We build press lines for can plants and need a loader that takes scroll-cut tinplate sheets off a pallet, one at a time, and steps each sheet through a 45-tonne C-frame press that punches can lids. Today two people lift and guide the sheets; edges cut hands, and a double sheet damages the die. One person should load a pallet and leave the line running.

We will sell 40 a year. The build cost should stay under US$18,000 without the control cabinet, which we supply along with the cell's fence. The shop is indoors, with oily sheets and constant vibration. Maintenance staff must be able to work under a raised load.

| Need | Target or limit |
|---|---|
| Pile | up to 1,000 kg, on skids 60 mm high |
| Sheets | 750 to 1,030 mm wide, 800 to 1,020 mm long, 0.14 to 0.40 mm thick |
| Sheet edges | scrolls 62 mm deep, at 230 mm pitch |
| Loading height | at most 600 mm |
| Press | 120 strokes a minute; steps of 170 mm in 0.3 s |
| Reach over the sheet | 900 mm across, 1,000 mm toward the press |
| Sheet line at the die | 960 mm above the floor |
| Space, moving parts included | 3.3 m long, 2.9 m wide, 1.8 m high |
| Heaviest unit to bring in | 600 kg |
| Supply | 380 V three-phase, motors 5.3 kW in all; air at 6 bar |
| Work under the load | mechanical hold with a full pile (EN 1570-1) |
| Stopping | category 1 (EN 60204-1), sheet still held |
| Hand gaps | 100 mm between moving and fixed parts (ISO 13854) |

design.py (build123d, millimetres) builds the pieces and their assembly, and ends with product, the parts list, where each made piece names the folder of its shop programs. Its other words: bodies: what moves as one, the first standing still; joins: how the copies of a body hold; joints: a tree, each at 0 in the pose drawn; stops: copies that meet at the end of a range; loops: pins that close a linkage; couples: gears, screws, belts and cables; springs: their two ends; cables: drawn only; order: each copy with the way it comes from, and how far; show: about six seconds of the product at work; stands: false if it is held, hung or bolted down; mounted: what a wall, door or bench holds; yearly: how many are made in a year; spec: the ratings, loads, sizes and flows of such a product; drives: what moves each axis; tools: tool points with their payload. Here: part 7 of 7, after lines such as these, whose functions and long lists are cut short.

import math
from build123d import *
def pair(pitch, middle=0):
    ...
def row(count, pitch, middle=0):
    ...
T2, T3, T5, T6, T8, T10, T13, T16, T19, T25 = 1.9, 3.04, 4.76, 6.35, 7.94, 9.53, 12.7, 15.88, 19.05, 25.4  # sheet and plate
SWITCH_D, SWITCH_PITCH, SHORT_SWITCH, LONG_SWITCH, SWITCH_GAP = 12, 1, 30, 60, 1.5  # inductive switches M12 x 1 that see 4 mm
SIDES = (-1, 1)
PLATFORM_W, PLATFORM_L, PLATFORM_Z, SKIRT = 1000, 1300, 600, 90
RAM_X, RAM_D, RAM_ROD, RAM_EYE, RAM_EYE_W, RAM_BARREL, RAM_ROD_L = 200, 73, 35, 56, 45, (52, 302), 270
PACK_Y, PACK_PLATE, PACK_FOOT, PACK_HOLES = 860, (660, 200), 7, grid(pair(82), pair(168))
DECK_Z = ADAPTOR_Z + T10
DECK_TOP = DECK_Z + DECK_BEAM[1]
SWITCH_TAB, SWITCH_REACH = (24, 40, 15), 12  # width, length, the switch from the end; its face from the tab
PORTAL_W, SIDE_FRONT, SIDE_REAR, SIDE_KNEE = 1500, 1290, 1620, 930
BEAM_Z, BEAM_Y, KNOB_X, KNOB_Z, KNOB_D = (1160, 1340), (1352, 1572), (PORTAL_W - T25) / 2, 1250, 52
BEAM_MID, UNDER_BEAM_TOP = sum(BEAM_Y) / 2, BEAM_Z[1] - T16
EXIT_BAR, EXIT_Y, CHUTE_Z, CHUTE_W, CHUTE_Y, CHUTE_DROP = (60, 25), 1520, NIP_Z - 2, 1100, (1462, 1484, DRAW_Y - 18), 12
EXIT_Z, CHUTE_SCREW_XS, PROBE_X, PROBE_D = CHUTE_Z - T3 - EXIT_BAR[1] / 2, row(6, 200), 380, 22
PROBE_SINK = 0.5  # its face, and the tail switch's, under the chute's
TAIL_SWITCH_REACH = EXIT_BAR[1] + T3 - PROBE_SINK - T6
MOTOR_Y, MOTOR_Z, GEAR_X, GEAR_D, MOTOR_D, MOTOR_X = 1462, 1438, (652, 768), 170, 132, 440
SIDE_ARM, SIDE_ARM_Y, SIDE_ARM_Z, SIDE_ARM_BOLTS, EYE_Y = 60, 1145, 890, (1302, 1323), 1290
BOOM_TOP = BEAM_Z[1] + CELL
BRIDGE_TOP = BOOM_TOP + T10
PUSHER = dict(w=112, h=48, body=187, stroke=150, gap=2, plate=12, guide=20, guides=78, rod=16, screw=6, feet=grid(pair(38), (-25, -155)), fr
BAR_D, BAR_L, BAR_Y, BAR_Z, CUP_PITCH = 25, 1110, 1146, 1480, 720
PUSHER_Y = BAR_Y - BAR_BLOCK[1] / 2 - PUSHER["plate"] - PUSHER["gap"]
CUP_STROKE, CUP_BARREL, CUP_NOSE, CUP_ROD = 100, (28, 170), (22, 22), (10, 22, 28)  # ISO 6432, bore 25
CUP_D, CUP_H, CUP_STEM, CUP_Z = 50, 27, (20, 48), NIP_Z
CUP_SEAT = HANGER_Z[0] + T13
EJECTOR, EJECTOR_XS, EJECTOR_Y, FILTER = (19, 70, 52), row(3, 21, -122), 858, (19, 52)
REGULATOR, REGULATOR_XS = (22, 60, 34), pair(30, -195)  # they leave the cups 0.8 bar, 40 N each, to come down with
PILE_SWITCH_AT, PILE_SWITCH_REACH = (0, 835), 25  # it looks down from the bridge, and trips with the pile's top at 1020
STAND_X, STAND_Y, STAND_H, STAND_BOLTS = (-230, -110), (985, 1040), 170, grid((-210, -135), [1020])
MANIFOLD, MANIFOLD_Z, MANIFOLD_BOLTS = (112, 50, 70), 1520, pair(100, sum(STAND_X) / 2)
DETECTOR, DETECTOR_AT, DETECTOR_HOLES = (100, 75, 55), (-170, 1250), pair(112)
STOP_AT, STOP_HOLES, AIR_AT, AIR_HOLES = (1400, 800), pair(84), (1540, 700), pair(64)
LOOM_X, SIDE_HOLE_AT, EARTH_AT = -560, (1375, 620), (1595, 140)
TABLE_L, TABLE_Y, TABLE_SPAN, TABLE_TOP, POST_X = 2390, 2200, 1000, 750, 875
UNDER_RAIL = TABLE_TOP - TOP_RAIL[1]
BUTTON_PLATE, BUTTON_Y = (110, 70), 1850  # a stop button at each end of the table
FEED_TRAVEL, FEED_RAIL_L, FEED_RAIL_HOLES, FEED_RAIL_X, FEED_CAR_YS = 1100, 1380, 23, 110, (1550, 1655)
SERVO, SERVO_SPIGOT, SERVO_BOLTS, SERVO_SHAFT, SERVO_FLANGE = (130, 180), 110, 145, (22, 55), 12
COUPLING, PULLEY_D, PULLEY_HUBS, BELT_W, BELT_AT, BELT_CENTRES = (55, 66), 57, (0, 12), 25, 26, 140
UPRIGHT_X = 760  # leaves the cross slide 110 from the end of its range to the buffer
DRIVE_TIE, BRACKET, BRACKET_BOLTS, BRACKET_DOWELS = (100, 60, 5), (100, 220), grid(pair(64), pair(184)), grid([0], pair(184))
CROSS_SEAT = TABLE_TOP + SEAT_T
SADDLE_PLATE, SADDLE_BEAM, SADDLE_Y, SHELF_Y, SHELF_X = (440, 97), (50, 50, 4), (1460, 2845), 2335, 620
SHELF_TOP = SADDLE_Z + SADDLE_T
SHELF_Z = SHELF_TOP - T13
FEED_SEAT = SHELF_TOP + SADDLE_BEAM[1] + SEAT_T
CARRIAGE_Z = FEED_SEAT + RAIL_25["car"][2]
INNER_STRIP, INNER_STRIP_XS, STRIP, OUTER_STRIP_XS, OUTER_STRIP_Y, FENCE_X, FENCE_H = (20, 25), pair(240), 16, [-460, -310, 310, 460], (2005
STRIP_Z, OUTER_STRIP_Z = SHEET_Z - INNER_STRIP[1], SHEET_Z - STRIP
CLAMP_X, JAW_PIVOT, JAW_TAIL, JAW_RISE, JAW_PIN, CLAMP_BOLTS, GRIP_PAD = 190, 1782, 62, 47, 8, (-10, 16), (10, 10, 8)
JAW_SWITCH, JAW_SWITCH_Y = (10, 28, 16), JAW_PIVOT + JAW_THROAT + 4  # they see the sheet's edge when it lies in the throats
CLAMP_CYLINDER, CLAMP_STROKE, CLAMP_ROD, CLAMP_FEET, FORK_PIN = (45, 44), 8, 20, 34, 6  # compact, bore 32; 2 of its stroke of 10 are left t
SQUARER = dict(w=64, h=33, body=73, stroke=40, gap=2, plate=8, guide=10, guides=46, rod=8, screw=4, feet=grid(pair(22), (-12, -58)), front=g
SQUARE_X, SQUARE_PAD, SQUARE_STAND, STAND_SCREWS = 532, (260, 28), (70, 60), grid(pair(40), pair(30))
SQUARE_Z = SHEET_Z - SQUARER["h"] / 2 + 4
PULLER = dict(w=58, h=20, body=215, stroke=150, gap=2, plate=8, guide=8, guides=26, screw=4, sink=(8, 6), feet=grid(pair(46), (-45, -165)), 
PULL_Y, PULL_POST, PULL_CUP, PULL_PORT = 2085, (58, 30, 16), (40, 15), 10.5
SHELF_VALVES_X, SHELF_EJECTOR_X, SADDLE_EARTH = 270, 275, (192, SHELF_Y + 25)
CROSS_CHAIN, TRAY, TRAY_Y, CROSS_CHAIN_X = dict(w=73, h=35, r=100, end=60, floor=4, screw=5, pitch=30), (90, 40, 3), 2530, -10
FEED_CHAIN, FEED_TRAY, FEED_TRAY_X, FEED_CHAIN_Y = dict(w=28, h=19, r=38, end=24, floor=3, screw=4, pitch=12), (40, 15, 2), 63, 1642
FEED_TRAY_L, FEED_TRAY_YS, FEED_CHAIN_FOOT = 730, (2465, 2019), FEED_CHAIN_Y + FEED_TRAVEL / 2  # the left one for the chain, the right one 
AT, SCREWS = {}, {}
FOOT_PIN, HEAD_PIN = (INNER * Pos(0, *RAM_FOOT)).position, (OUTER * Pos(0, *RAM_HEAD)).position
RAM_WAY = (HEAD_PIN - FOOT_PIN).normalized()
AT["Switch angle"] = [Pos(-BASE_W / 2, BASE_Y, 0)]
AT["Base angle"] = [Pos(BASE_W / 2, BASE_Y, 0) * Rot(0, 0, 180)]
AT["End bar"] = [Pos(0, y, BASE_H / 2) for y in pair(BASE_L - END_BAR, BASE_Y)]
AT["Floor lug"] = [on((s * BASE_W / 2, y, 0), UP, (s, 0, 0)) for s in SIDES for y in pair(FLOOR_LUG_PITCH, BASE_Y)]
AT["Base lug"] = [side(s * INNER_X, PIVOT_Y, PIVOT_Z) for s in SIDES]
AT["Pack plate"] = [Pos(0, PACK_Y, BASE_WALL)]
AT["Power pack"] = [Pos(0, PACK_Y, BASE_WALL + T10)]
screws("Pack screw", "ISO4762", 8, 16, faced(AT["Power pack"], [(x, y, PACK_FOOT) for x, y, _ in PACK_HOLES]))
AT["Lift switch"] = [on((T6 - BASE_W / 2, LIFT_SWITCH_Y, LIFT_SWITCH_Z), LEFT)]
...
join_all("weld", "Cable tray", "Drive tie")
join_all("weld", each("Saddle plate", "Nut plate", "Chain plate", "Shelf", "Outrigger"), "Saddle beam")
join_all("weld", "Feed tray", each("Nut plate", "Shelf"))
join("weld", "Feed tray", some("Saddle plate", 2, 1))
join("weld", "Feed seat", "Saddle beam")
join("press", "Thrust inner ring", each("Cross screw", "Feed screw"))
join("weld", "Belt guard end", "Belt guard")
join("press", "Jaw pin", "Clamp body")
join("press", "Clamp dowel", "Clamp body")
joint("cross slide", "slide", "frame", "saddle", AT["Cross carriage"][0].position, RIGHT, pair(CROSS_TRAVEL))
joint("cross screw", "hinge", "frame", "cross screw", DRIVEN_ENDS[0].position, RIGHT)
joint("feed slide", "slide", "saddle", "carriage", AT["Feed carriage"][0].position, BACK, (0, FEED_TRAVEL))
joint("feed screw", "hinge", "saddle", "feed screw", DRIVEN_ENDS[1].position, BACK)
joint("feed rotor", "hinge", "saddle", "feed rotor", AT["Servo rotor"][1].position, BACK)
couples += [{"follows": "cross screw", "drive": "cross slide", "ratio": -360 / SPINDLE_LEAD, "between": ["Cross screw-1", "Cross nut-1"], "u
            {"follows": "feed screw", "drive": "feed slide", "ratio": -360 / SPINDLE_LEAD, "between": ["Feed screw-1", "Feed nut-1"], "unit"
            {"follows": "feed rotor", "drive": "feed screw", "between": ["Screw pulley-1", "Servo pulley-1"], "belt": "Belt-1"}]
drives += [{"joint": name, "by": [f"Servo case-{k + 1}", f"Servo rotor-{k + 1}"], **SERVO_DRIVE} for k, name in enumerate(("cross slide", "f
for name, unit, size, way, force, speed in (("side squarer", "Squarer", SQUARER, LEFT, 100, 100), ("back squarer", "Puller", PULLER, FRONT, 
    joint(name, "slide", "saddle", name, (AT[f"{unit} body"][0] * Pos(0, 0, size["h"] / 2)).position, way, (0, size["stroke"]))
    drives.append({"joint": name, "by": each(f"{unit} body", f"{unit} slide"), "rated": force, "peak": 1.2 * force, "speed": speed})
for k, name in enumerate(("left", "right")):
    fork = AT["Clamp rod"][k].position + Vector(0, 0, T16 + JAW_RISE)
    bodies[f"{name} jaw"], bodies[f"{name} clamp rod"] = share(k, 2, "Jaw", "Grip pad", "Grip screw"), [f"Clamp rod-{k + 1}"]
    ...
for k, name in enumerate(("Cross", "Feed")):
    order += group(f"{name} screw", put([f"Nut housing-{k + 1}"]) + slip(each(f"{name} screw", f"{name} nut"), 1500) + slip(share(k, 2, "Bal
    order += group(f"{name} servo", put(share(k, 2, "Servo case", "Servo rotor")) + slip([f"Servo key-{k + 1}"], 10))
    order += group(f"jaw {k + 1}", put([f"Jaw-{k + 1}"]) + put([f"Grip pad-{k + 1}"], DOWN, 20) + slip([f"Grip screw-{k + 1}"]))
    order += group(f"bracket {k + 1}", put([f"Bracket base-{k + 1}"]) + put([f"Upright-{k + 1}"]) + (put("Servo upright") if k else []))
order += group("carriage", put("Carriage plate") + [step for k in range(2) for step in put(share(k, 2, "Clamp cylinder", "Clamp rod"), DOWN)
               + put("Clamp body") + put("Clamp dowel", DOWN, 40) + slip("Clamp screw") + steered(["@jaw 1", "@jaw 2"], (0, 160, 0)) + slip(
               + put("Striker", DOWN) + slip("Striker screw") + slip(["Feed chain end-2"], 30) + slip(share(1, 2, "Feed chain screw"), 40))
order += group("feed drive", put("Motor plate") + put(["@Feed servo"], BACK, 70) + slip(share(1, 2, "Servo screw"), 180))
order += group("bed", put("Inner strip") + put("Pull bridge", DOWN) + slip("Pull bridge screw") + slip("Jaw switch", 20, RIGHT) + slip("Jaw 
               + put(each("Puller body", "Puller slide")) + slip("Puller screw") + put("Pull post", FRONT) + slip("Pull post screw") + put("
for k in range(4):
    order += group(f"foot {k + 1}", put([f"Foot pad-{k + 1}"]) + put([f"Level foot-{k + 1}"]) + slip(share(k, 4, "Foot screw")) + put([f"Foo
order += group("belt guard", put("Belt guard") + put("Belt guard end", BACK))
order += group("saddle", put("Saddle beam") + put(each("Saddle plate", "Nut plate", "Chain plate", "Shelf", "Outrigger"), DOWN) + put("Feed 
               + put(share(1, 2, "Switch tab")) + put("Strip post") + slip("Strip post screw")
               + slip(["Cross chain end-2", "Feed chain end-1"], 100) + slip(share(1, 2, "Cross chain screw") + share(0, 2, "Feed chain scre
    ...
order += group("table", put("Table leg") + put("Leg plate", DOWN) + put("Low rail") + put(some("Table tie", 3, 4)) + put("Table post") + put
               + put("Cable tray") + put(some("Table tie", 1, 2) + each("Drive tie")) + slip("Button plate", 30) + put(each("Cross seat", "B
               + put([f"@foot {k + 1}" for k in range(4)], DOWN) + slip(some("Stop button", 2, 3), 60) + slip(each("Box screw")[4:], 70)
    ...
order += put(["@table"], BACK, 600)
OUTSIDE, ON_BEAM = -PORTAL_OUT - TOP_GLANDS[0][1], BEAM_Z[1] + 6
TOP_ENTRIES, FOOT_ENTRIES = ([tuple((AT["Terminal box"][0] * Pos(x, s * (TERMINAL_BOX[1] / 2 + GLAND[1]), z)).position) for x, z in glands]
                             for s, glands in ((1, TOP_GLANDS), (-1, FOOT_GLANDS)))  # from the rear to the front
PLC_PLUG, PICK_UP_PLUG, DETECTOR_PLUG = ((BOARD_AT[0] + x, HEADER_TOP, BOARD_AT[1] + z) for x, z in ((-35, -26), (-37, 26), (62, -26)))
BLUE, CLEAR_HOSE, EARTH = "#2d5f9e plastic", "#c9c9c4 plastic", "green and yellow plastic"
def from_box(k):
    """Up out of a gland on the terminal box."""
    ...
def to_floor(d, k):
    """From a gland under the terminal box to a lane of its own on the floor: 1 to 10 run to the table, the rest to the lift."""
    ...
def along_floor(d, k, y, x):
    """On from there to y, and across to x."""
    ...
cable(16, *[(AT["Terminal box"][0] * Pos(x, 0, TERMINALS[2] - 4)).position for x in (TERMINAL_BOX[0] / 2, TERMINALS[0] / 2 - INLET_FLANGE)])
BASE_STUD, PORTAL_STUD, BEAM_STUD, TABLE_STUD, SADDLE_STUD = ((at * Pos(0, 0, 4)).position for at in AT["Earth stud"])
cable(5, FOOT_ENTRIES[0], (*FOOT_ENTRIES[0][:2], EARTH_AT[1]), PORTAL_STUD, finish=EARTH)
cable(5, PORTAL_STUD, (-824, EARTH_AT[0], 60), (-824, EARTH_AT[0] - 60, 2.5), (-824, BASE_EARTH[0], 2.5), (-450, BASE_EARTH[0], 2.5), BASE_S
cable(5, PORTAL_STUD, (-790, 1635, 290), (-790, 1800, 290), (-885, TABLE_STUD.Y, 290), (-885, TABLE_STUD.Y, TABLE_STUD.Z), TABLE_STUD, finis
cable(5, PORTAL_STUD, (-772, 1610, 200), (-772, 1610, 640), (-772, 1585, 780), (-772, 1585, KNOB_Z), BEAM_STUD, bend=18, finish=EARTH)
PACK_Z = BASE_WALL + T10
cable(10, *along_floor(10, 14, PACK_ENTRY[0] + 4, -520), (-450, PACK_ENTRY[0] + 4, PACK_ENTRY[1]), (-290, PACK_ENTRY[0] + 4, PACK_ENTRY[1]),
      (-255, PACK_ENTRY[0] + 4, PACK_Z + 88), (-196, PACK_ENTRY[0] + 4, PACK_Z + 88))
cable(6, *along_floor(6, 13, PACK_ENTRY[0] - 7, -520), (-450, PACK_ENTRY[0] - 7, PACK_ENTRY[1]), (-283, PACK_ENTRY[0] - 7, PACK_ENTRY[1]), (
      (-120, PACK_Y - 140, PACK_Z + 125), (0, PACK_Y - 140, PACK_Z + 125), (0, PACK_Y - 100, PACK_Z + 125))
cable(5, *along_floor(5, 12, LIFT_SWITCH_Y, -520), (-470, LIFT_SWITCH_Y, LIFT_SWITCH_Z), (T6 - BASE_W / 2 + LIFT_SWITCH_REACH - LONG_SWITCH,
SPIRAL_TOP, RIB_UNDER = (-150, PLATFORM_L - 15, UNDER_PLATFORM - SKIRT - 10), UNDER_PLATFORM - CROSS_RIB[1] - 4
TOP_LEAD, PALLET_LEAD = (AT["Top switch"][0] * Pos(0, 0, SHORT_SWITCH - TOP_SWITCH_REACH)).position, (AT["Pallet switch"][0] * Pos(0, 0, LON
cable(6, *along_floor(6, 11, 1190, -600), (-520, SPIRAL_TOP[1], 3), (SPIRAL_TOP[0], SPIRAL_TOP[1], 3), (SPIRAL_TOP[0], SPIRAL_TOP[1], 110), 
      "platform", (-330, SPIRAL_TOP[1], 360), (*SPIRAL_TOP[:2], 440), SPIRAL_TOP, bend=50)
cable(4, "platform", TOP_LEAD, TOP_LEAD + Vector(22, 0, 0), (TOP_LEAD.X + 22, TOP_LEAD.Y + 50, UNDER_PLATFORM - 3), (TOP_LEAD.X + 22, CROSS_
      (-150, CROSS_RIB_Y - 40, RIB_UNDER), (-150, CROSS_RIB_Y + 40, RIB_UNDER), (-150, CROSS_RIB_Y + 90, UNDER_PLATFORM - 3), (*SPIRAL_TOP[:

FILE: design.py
cable(4, "deck", PALLET_LEAD, (PALLET_LEAD.X, PALLET_LEAD.Y, DECK_TOP + 4), (-130, PALLET_LEAD.Y, DECK_TOP + 4), (-200, PLATFORM_L + 8, DECK_TOP + 4), (-270, PLATFORM_L + 8, DECK_Z),
      "platform", (-150, PLATFORM_L + 8, PLATFORM_Z), (-150, PLATFORM_L + 8, SPIRAL_TOP[2] - 6), SPIRAL_TOP)
for s, name in zip(SIDES, ("left", "right")):
    port = FOOT_PIN + RAM_WAY * (RAM_BARREL[0] + 16) + Vector(s * (RAM_X - RAM_D / 2 - 18), 0, 0)
    cable(14, (s * 14, PACK_Y - 70, PACK_Z + 60), (s * 14, PACK_Y - 190, PACK_Z + 60), (s * 130, PACK_Y - 300, 20), f"{name} barrel", (s * 20, port.Y + 60, 30),
          (s * 20, port.Y, port.Z), port, bend=70)

# Portal: up the left side, and over the beam
cable(14, *from_box(3), (OUTSIDE, 1468, 720), (OUTSIDE, 1468, 1392), (LOOM_X - 6, BEAM_MID, 1392), (LOOM_X - 6, BEAM_MID, PLC_PLUG[2]), (PLC_PLUG[0], BEAM_MID, PLC_PLUG[2]), PLC_PLUG,
      bend=50)
cable(10, *from_box(2), (OUTSIDE - 14, 1484, 620), (OUTSIDE - 14, 1484, 1372), (-660, 1410, 1372), (-540, 1400, ON_BEAM), (-230, 1410, ON_BEAM), (-180, 1410, BOOM_TOP + 7),
      (180, 1410, BOOM_TOP + 7), (230, 1400, ON_BEAM), (400, 1375, ON_BEAM), (567, 1375, ON_BEAM), (567, 1375, MOTOR_Z + 90), (567, MOTOR_Y - 38, MOTOR_Z + 90))
cable(6, TOP_ENTRIES[5], (OUTSIDE, STOP_AT[0], STOP_AT[1] - 34))
cable(6, *from_box(1), (OUTSIDE + 16, 1492, 580), (OUTSIDE + 16, 1492, AIR_AT[1]), (OUTSIDE + 16, AIR_AT[0] - 25, AIR_AT[1]), bend=18)
for s, gland in zip(SIDES, (7, 6)):
    x, y, z = s * (PORTAL_W - SIDE_ARM) / 2, SIDE_HOLE_AT[0] + s * 5, SIDE_ARM_Z + SIDE_ARM / 2 + 22
    cable(4, *from_box(gland), (OUTSIDE, y, SIDE_HOLE_AT[1]), (-630, y - 20, SIDE_HOLE_AT[1]), (-630, y - 20, 150), (-630, y + 10, 100), (-630, y + 10, 2), (x - s * 45, y + 10, 2),
          (x - s * 45, EYE_Y + 36, 2), (x - s * 45, EYE_Y + 36, z), (x, EYE_Y + 32, z), (x, EYE_Y + 6, z))
TAIL_LEAD, PILE_LEAD = ((AT[name][0] * Pos(0, 0, LONG_SWITCH - reach)).position for name, reach in (("Tail switch", TAIL_SWITCH_REACH), ("Pile switch", PILE_SWITCH_REACH)))
cable(4, *from_box(0), (OUTSIDE + 12, 1598, 580), (OUTSIDE + 12, 1598, 1130), (-640, 1598, 1130), (-640, 1598, 975), (-640, EXIT_Y, 975), (TAIL_LEAD.X, EXIT_Y, 975), TAIL_LEAD)
cable(4, *from_box(4), (OUTSIDE, 1452, 620), (OUTSIDE, 1452, 1360), (-680, 1368, 1360), (-540, 1366, ON_BEAM), (-220, 1366, ON_BEAM), (-170, 1340, BRIDGE_TOP + 3),
      (-76, 1300, BRIDGE_TOP + 3), (-76, 890, BRIDGE_TOP + 3), (-30, PILE_LEAD.Y, PILE_LEAD.Z + 30), PILE_LEAD + Vector(0, 0, 30), PILE_LEAD)
DETECTOR_Z, DETECTOR_FACE = DETECTOR_AT[1] - DETECTOR[1] / 2, BEAM_Y[1] - T5 - 25
cable(5, (PROBE_X, EXIT_Y, CHUTE_Z - PROBE_SINK - 48), (PROBE_X, EXIT_Y, 975), (620, EXIT_Y, 975), (620, 1600, 975), (620, 1600, KNOB_Z), (LOOM_X, 1600, KNOB_Z),
      (LOOM_X, 1510, KNOB_Z + 6), (-500, 1510, DETECTOR_Z - 26),
      (DETECTOR_AT[0] + 20, DETECTOR_FACE, DETECTOR_Z - 26), (DETECTOR_AT[0] + 20, DETECTOR_FACE, DETECTOR_Z), bend=20)
cable(5, DETECTOR_PLUG, Vector(DETECTOR_PLUG) + Vector(0, -35, 0), (-270, DETECTOR_FACE - 10, DETECTOR_Z - 20), (DETECTOR_AT[0] - 20, DETECTOR_FACE + 8, DETECTOR_Z - 20),
      (DETECTOR_AT[0] - 20, DETECTOR_FACE + 8, DETECTOR_Z), bend=18)

# Pick-up: air and one loom come over the beam to the manifold; the reed and vacuum switches plug in there
VALVE_XS, VALVE_FACE, VALVES_LEFT = row(6, 15, sum(STAND_X) / 2), STAND_Y[0] - MANIFOLD[1], sum(STAND_X) / 2 - MANIFOLD[0] / 2
AIR_OUT = (OUTSIDE, AIR_AT[0] + 25, AIR_AT[1] + 10)
cable(10, AIR_OUT, (OUTSIDE, 1605, AIR_OUT[2]), (OUTSIDE, 1590, 1200), (OUTSIDE, 1430, 1384), (-680, 1385, 1384), (-540, 1380, ON_BEAM), (-330, 1380, ON_BEAM),
      (-275, 1280, BOOM_TOP), (-275, 979, BOOM_TOP + 20),
      (-275, 979, MANIFOLD_Z - 15), (VALVES_LEFT, 979, MANIFOLD_Z - 15), bend=36)
cable(9, PICK_UP_PLUG, (PICK_UP_PLUG[0], BEAM_MID + 5, PICK_UP_PLUG[2]), (LOOM_X + 8, BEAM_MID + 5, PICK_UP_PLUG[2]), (LOOM_X + 8, BEAM_MID + 5, 1378), (-420, 1420, 1366),
      (-295, 1330, 1366), (-295, 979, BOOM_TOP + 30),
      (-295, 979, MANIFOLD_Z + 15), (VALVES_LEFT, 979, MANIFOLD_Z + 15), bend=32)
for k, y in enumerate((PUSHER_Y - 20, PUSHER_Y - PUSHER["body"] + 14)):
    cable(6, (VALVE_XS[5], VALVE_FACE, MANIFOLD_Z - 10 + 20 * k), (VALVE_XS[5], VALVE_FACE - 34 - 12 * k, MANIFOLD_Z - 10 + 20 * k), (-60, VALVE_FACE - 30, 1545 + 20 * k),
          (0, y, 1510), (0, y, BRIDGE_TOP + PUSHER["h"]))
cable(3, (-31, PUSHER_Y - 120, BRIDGE_TOP + PUSHER["h"] - 1.5), (-31, PUSHER_Y - 120, 1490), (-80, 979, MANIFOLD_Z + 15), (VALVES_LEFT + MANIFOLD[0], 979, MANIFOLD_Z + 15))
for k, x in enumerate(EJECTOR_XS):
    cable(6, (VALVE_XS[2 + k], VALVE_FACE, MANIFOLD_Z - 10), (VALVE_XS[2 + k], VALVE_FACE - 24, MANIFOLD_Z - 10), (x, EJECTOR_Y + 55, BRIDGE_TOP + 40),
          (x, EJECTOR_Y + 22, BRIDGE_TOP + 40), bend=20)
    cable(3, (x, EJECTOR_Y + 22, BRIDGE_TOP + 20), (x, 965, BRIDGE_TOP + 20), (x - 20, 979, 1450), (x - 20, 979, MANIFOLD_Z - MANIFOLD[2] / 2 + 10))
for k, (s, name) in enumerate(zip(SIDES, ("left cup", "right cup"))):
    x, front = s * CUP_PITCH / 2, BAR_Y - 28
    arch = ([(-235, 900, 1610), "cup bar", (x + 70, BAR_Y - 100, 1470)]
            if s < 0 else [(-70, 930, 1530), (30, 1000, 1610), (130, BAR_Y - 10, 1560), "cup bar", (190, BAR_Y + 50, 1510), (x + 110, BAR_Y + 50, 1570),
                           (x + 190, BAR_Y - 30, 1490), (x + 70, BAR_Y - 50, 1420)])
    at, (outlet, inlet), port = REGULATOR_XS[k], pair(REGULATOR[1] - 26, EJECTOR_Y), BRIDGE_TOP + 20
    cable(6, (VALVE_XS[k], VALVE_FACE, MANIFOLD_Z + 10), (VALVE_XS[k], VALVE_FACE - 26, MANIFOLD_Z + 10), (at, inlet + 30, port), (at, inlet, port), bend=20)
    starts = ([(at, outlet, port), (at, outlet - 24, port), (at, outlet - 24, 1520)], [(VALVE_XS[k], VALVE_FACE, MANIFOLD_Z - 10), (VALVE_XS[k], VALVE_FACE - 40, MANIFOLD_Z - 10)])
    for j, z in enumerate((CUP_SEAT + CUP_BARREL[1] - 9, CUP_SEAT + 9)):
        cable(6, *starts[j], *[p if isinstance(p, str) else Vector(p) + Vector(0, -8 * j, -8 * j) for p in arch],
              (x + 8 * j, front - 30 - 10 * j, z + 60), (x, front - 30 - 10 * j, z), (x, front, z), bend=110)
    cable(3, (VALVE_XS[k], 979, MANIFOLD_Z + MANIFOLD[2] / 2 - 10), (VALVE_XS[k], 979, 1600), *[p if isinstance(p, str) else Vector(p) + Vector(0, 12, 6) for p in arch],
          (x - 8, front - 14, CUP_SEAT + 190), (x - 4, front - 14, CUP_SEAT + 108),
          (x - 4, BAR_Y - 24, CUP_SEAT + 108), bend=110)
    ejector, stem = (EJECTOR_XS[2 * k], EJECTOR_Y - 22, BRIDGE_TOP + 35), CUP_Z + CUP_H + 17
    reach = [(-260, 830, 1470), "cup bar", (x + 70, BAR_Y - 60, 1400)] if s < 0 else [(-60, 815, 1480), (200, 900, 1470), "cup bar", (x - 10, BAR_Y - 60, 1410)]
    cable(6, ejector, (ejector[0], ejector[1] - 22, ejector[2]), (ejector[0] + 6 * s, ejector[1] - 18, 1475), *reach, (x - s * 22, front - 8, 1290), (x - s * 22, front - 8, 1170),
          name, (x - s * 90, front - 20, stem + 10),
          (x - s * 60, front - 50, stem - 40), (x, front - 36, stem), (x, front, stem), bend=60, finish=CLEAR_HOSE)

# Table: the cross servo, its switches and the stop buttons stand still
SERVO_FACE = UPRIGHT_X + BRACKET[0] + T16
SERVO_LEADS = ((11, 105, 87, "#c8641e plastic"), (7, SERVO[1] - 20, 75, "#77797c plastic"))  # power and encoder: diameter, and where the socket stands
for k, (d, along, out, finish) in enumerate(SERVO_LEADS):
    x, y = SERVO_FACE + along, 2068 - 16 * k
    cable(d, *along_floor(d, 8 + k, y, x), (x, y, CROSS_SEAT), (x, TABLE_Y - out, CROSS_SEAT), bend=40, finish=finish)
for k, at in enumerate(AT["Slide switch"][:3]):
    end = (at * Pos(0, 0, SHORT_SWITCH - SWITCH_REACH)).position
    cable(5, *along_floor(5, 4 - k, end.Y + 30 + 6 * k, end.X), end + Vector(0, 30 + 6 * k, 0), end)
for k, at in zip((1, 10), AT["Stop button"][1:]):
    end = (at * Pos(0, -34, 27)).position
    cable(6, *along_floor(6, k, BUTTON_Y, end.X), end)


def chain_run(size, ends, across_chain, reach, body, links):
    """The way through an energy chain, from its fixed end to its moving end; reach: from the fixed end to the middle of its bend. Leads pass through the ends, links hang on them."""
    fixed, moving = (at * Pos(0, s * across_chain, size["h"] / 2) for at, s in zip(ends, (1, -1)))
    low, mouth = (fixed * Pos(reach + size["r"], 0, 0)).position, Pos(size["end"] / 2 * (1 if links else -1), 0, 0)
    return [(fixed * mouth).position, low, Vector(low.X, low.Y, moving.position.Z), body, (moving * mouth).position]


def cross_chain(across_chain, links=False):
    return chain_run(CROSS_CHAIN, AT["Cross chain end"], across_chain, 330, "saddle", links)


def feed_chain(across_chain, links=False):
    return chain_run(FEED_CHAIN, AT["Feed chain end"], across_chain, 36, "carriage", links)


def to_saddle(d, across_chain, start):
    """Along the floor, up into the trough's right end, and through the chain."""
    y, low = TRAY_Y - across_chain, UNDER_RAIL - TRAY[1] + TRAY[2] + d / 2
    return [*start, (start[-1][0], y, d / 2), (1000, y, d / 2), (1000, y, low), (200, y, low), *cross_chain(across_chain)]


for s in SIDES:
    cable(14, *cross_chain(s * 29, links=True), bend=CROSS_CHAIN["r"], finish=BLACK)
    cable(5, "saddle", *feed_chain(s * 11.5, links=True), bend=FEED_CHAIN["r"], finish=BLACK)
# The chain's radius is 9 diameters of the thickest lead. On the saddle all lines keep between the beams or behind the shelf, clear of the buffers and uprights.
for k, (d, along, out, finish) in enumerate(SERVO_LEADS):
    way, x, y, z = to_saddle(d, 16 - 10 * k, to_floor(d, 7 - k)), FEED_TRAY_X - 7 + 14 * k, SADDLE_Y[0] - T19 + along, SHELF_TOP + FEED_TRAY[2] + d / 2
    down = [(x, 1630, z), (78, y, 785), (115, y, 775)] if k else [(x, 1635, z), (70, y, 800), (150, y, 800)]
    cable(d, *way[:-1], (x, way[-1].Y, way[-1].Z), (x, 2440, z), *down, *[(end, y, FEED_SEAT - BELT_CENTRES) for end in (down[-1][0], out)], bend=CROSS_CHAIN["r"], finish=finish)
WAY = to_saddle(5, -19, [PORTAL_STUD, (-800, 1625, 110), (-880, 1625, 60), (-880, 1700, 2.5)])
cable(5, *WAY, (SADDLE_STUD.X, WAY[-1].Y, WAY[-1].Z), (SADDLE_STUD.X, SADDLE_STUD.Y + 60, SADDLE_STUD.Z + 6), SADDLE_STUD, bend=CROSS_CHAIN["r"], finish=EARTH)
VALVES_END, UNDER_SHELF = SHELF_VALVES_X - MANIFOLD[0] / 2, SHELF_Z - 6
AIR_DOWN = [(OUTSIDE, AIR_AT[0] + 25, AIR_AT[1] - 10), (OUTSIDE, 1615, AIR_AT[1] - 10), (OUTSIDE - 30, 1615, 300), (-1035, 1600, 120), (-1035, 1600, 4)]
for k, (start, finish) in enumerate(((to_floor(8, 5), "black rubber"), (AIR_DOWN, BLUE))):
    way, x, y = to_saddle(8, -3 - 9 * k, start), 155 + 14 * k, SHELF_Y - 5 + 20 * k
    cable(8, *way, (x, way[-1].Y, way[-1].Z), (x, y, UNDER_SHELF), (VALVES_END, y, UNDER_SHELF), bend=CROSS_CHAIN["r"], finish=finish)
SHELF_VALVE_XS, SHELF_VALVE_Z, BEHIND_SHELF = row(6, 15, SHELF_VALVES_X), SHELF_Z - MANIFOLD[1], SHELF_Y + 75


def from_valve(k, s, y):
    """Out of the front (-1) or rear port (1) of a valve under the shelf, and back to y."""
    x, z = SHELF_VALVE_XS[k], SHELF_VALVE_Z - 22 + 3 * s
    return [(x, SHELF_Y + s * 10, SHELF_VALVE_Z), (x, SHELF_Y + s * 10, z), (x, y, z)]


def from_plug(k, y):
    """Out of one of the sensor sockets along the manifold's rear edge, and back to y."""
    x = VALVES_END + 8 + 11 * k
    return [(x, SHELF_Y + MANIFOLD[2] / 2 - 10, UNDER_SHELF), (x, BEHIND_SHELF - 15, UNDER_SHELF), (x, y, SHELF_VALVE_Z)]


def onto_saddle(start, x, z=SHELF_TOP + 3):
    """On under the right beam, and up between the beams at x."""
    _, y, low = start[-1]
    return [*start, (x, y, low), (x, y, z)]


for k, start in enumerate((from_valve(5, -1, BEHIND_SHELF + 6), from_valve(5, 1, BEHIND_SHELF), from_plug(8, BEHIND_SHELF + 22))):
    x, y = SQUARE_X + 15 + 20 * k, start[-1][1]
    cable(4, "saddle", *start, (x, y, start[-1][2]), (x, y, SQUARE_Z + 16), (x, SHELF_Y + SQUARER["w"] / 2, SQUARE_Z + 16), finish=BLUE if k < 2 else "black rubber")
EJECTOR_REAR = SHELF_Y + EJECTOR[1] / 2 - 13
cable(4, "saddle", *from_valve(3, 1, BEHIND_SHELF), (SHELF_EJECTOR_X, BEHIND_SHELF, SHELF_TOP + 20), (SHELF_EJECTOR_X, EJECTOR_REAR, SHELF_TOP + 20), finish=BLUE)
cable(3, "saddle", (SHELF_EJECTOR_X, EJECTOR_REAR, SHELF_TOP + 46), (SHELF_EJECTOR_X, SHELF_Y + 90, SHELF_TOP + 46), (SHELF_EJECTOR_X + 70, SHELF_Y + 90, UNDER_SHELF),
      (SHELF_EJECTOR_X + 70, SHELF_Y + 15, UNDER_SHELF), (VALVES_END + MANIFOLD[0], SHELF_Y + 15, UNDER_SHELF))
for k, at in enumerate(AT["Slide switch"][3:]):
    end, x, z = (at * Pos(0, 0, SHORT_SWITCH - SWITCH_REACH)).position, 22 + 6 * k, SHELF_TOP + 9 + 5 * (k < 2)
    cable(4, "saddle", *onto_saddle(from_plug(k, BEHIND_SHELF + 10 + 5 * k), x, z), (x, end.Y + (60 if k < 2 else -60), z), (end.X, end.Y, z - 4), end, bend=14)
# Back squarer and jaw switches: round the saddle's rear end, over the carriage's way, and forward along the inner strips
BED_Z, BED_END, POST_PORT = STRIP_Z + 8, SADDLE_Y[1] + 60, (AT["Fitting"][2] * Pos(0, 0, 18)).position
VACUUM = [(SHELF_EJECTOR_X, EJECTOR_REAR, SHELF_TOP + 33), (SHELF_EJECTOR_X, BEHIND_SHELF + 70, SHELF_TOP + 33), (SHELF_EJECTOR_X, BEHIND_SHELF + 70, SHELF_VALVE_Z - 10)]
TO_BED = [(4, from_valve(4, s, BEHIND_SHELF + 47 + 3 * s), -105 + 5 * k, BLUE, [(-105 + 5 * k, y, BED_Z), (-PULLER["w"] / 2, y, BED_Z)])
          for k, (s, y) in enumerate(zip(SIDES, (PULL_Y + 20, PULL_Y + PULLER["body"] - 20)))]
TO_BED += [(3, from_plug(3, BEHIND_SHELF + 55), -95, "black rubber", [(-95, PULL_Y + PULLER["body"] + 40, BED_Z), (-16, PULL_Y + PULLER["body"] + 40, BED_Z + 10),
                                                                      (-16, PULL_Y + PULLER["body"], BED_Z + 10)])]

TO_BED += [(3, from_plug(5 + s, BEHIND_SHELF + 62 + 2 * s), x + s * 15, "black rubber", [(x + s * 15, JAW_SWITCH_Y + JAW_SWITCH[1] / 2, BED_Z + 4)]) for s, x in zip(SIDES, INNER_STRIP_XS)]
# The pad's ejector is throttled, so that the pad slips on a sheet that lies in both jaws; the jaw switches then turn it off
TO_BED += [(6, VACUUM, 104, CLEAR_HOSE, [(104, PULL_Y + 20, BED_Z), (104, POST_PORT.Y - 110, BED_Z), "back squarer", (0, POST_PORT.Y - 110, POST_PORT.Z), POST_PORT])]
for k, (d, start, x, finish, end) in enumerate(TO_BED):
    lane = 6 * k - 36
    cable(d, "saddle", *onto_saddle(start, lane), (lane, BED_END, SHELF_TOP + 3), (x, BED_END, BED_Z), *end, finish=finish)
# The clamps' two hoses and their reed switches' lead go through the feed chain, and branch between the carriages to both clamps
PORT_Y, GAP_Y = JAW_PIVOT - JAW_TAIL - CLAMP_CYLINDER[0] / 2, sum(FEED_CAR_YS) / 2
for k, start in enumerate((from_valve(0, -1, BEHIND_SHELF + 27), from_valve(0, 1, BEHIND_SHELF + 32), from_plug(7, BEHIND_SHELF + 37))):
    way, lane, z, finish = feed_chain(5 * k - 5), 4 + 5 * k, CARRIAGE_Z - 4 - 5 * k, BLUE if k < 2 else "black rubber"
    branches = [[(way[-1].X, GAP_Y, z), (s * 150, GAP_Y, z), (s * CLAMP_X, PORT_Y - 30, z - 5 * k), (s * CLAMP_X, PORT_Y, z - 5 * k)] for s in SIDES]
    turn = FEED_TRAY_YS[0] - FEED_TRAY_L / 2 - 45 - 5 * k
    cable(4, "saddle", *onto_saddle(start, lane), (lane, turn, SHELF_TOP + 3), (way[0].X, turn, way[0].Z), *way, *branches[0], bend=FEED_CHAIN["r"], finish=finish)
    cable(4, "carriage", way[-1], *branches[1], finish=finish)

product = {
    "name": "Sheet loader and servo feeder for a can-lid press",
    "yearly": 40,
    "pieces": pieces,
    "bodies": bodies,
    "joins": joins,
    "joints": joints,
    "loops": loops,
    "couples": couples,
    "stops": stops,
    "springs": springs,
    "drives": drives,
    "tools": tools,
    "cables": cables,
    "order": order,
    "stands": False,
    "mounted": mounted,
    # The cups' 0.6 bar is a vacuum, drawn from the lip to the fitting
    "spec": {"grams": 1300000, "volts": 380, "watts": 5300, "loads": [{"in": "Ram barrel-1", "bar": 160}],
             "flows": [{"of": "air", "bar": 0.6, "in": [x, BAR_Y, CUP_Z + 3], "out": [x, BAR_Y - CUP_STEM[0] / 2 - 15, CUP_Z + CUP_H + 17], "bore": 2.4} for x in pair(CUP_PITCH)]},
    "show": [{"move": {"pile lift": -80}, "seconds": 1.2}, {"move": {"pile lift": 0}, "seconds": 1.2},
             {"move": {"left cup": 85, "right cup": 85}, "seconds": 0.5}, {"move": {"left cup": 0, "right cup": 0}, "seconds": 0.5},
             {"move": {"pusher": 150, "feed rollers": 360, "left clamp": 8, "right clamp": 8}, "seconds": 0.7}, {"move": {"pusher": 0, "feed rollers": 1500}, "seconds": 1.1},
             {"move": {"feed rollers": 1720}, "seconds": 0.8}, {"move": {"back squarer": 150}, "seconds": 0.5}, {"move": {"side squarer": 40}, "seconds": 0.4},
             {"move": {"left clamp": 0, "right clamp": 0}, "seconds": 0.2}, {"move": {"side squarer": 0, "back squarer": 0}, "seconds": 0.5},
             {"move": {"feed slide": 300, "cross slide": -420}, "seconds": 0.6}, {"move": {"feed slide": 650, "cross slide": 420}, "seconds": 0.9},
             {"move": {"feed slide": 1100, "cross slide": -420}, "seconds": 0.9}, {"move": {"feed slide": 0, "cross slide": 0}, "seconds": 1}],
}
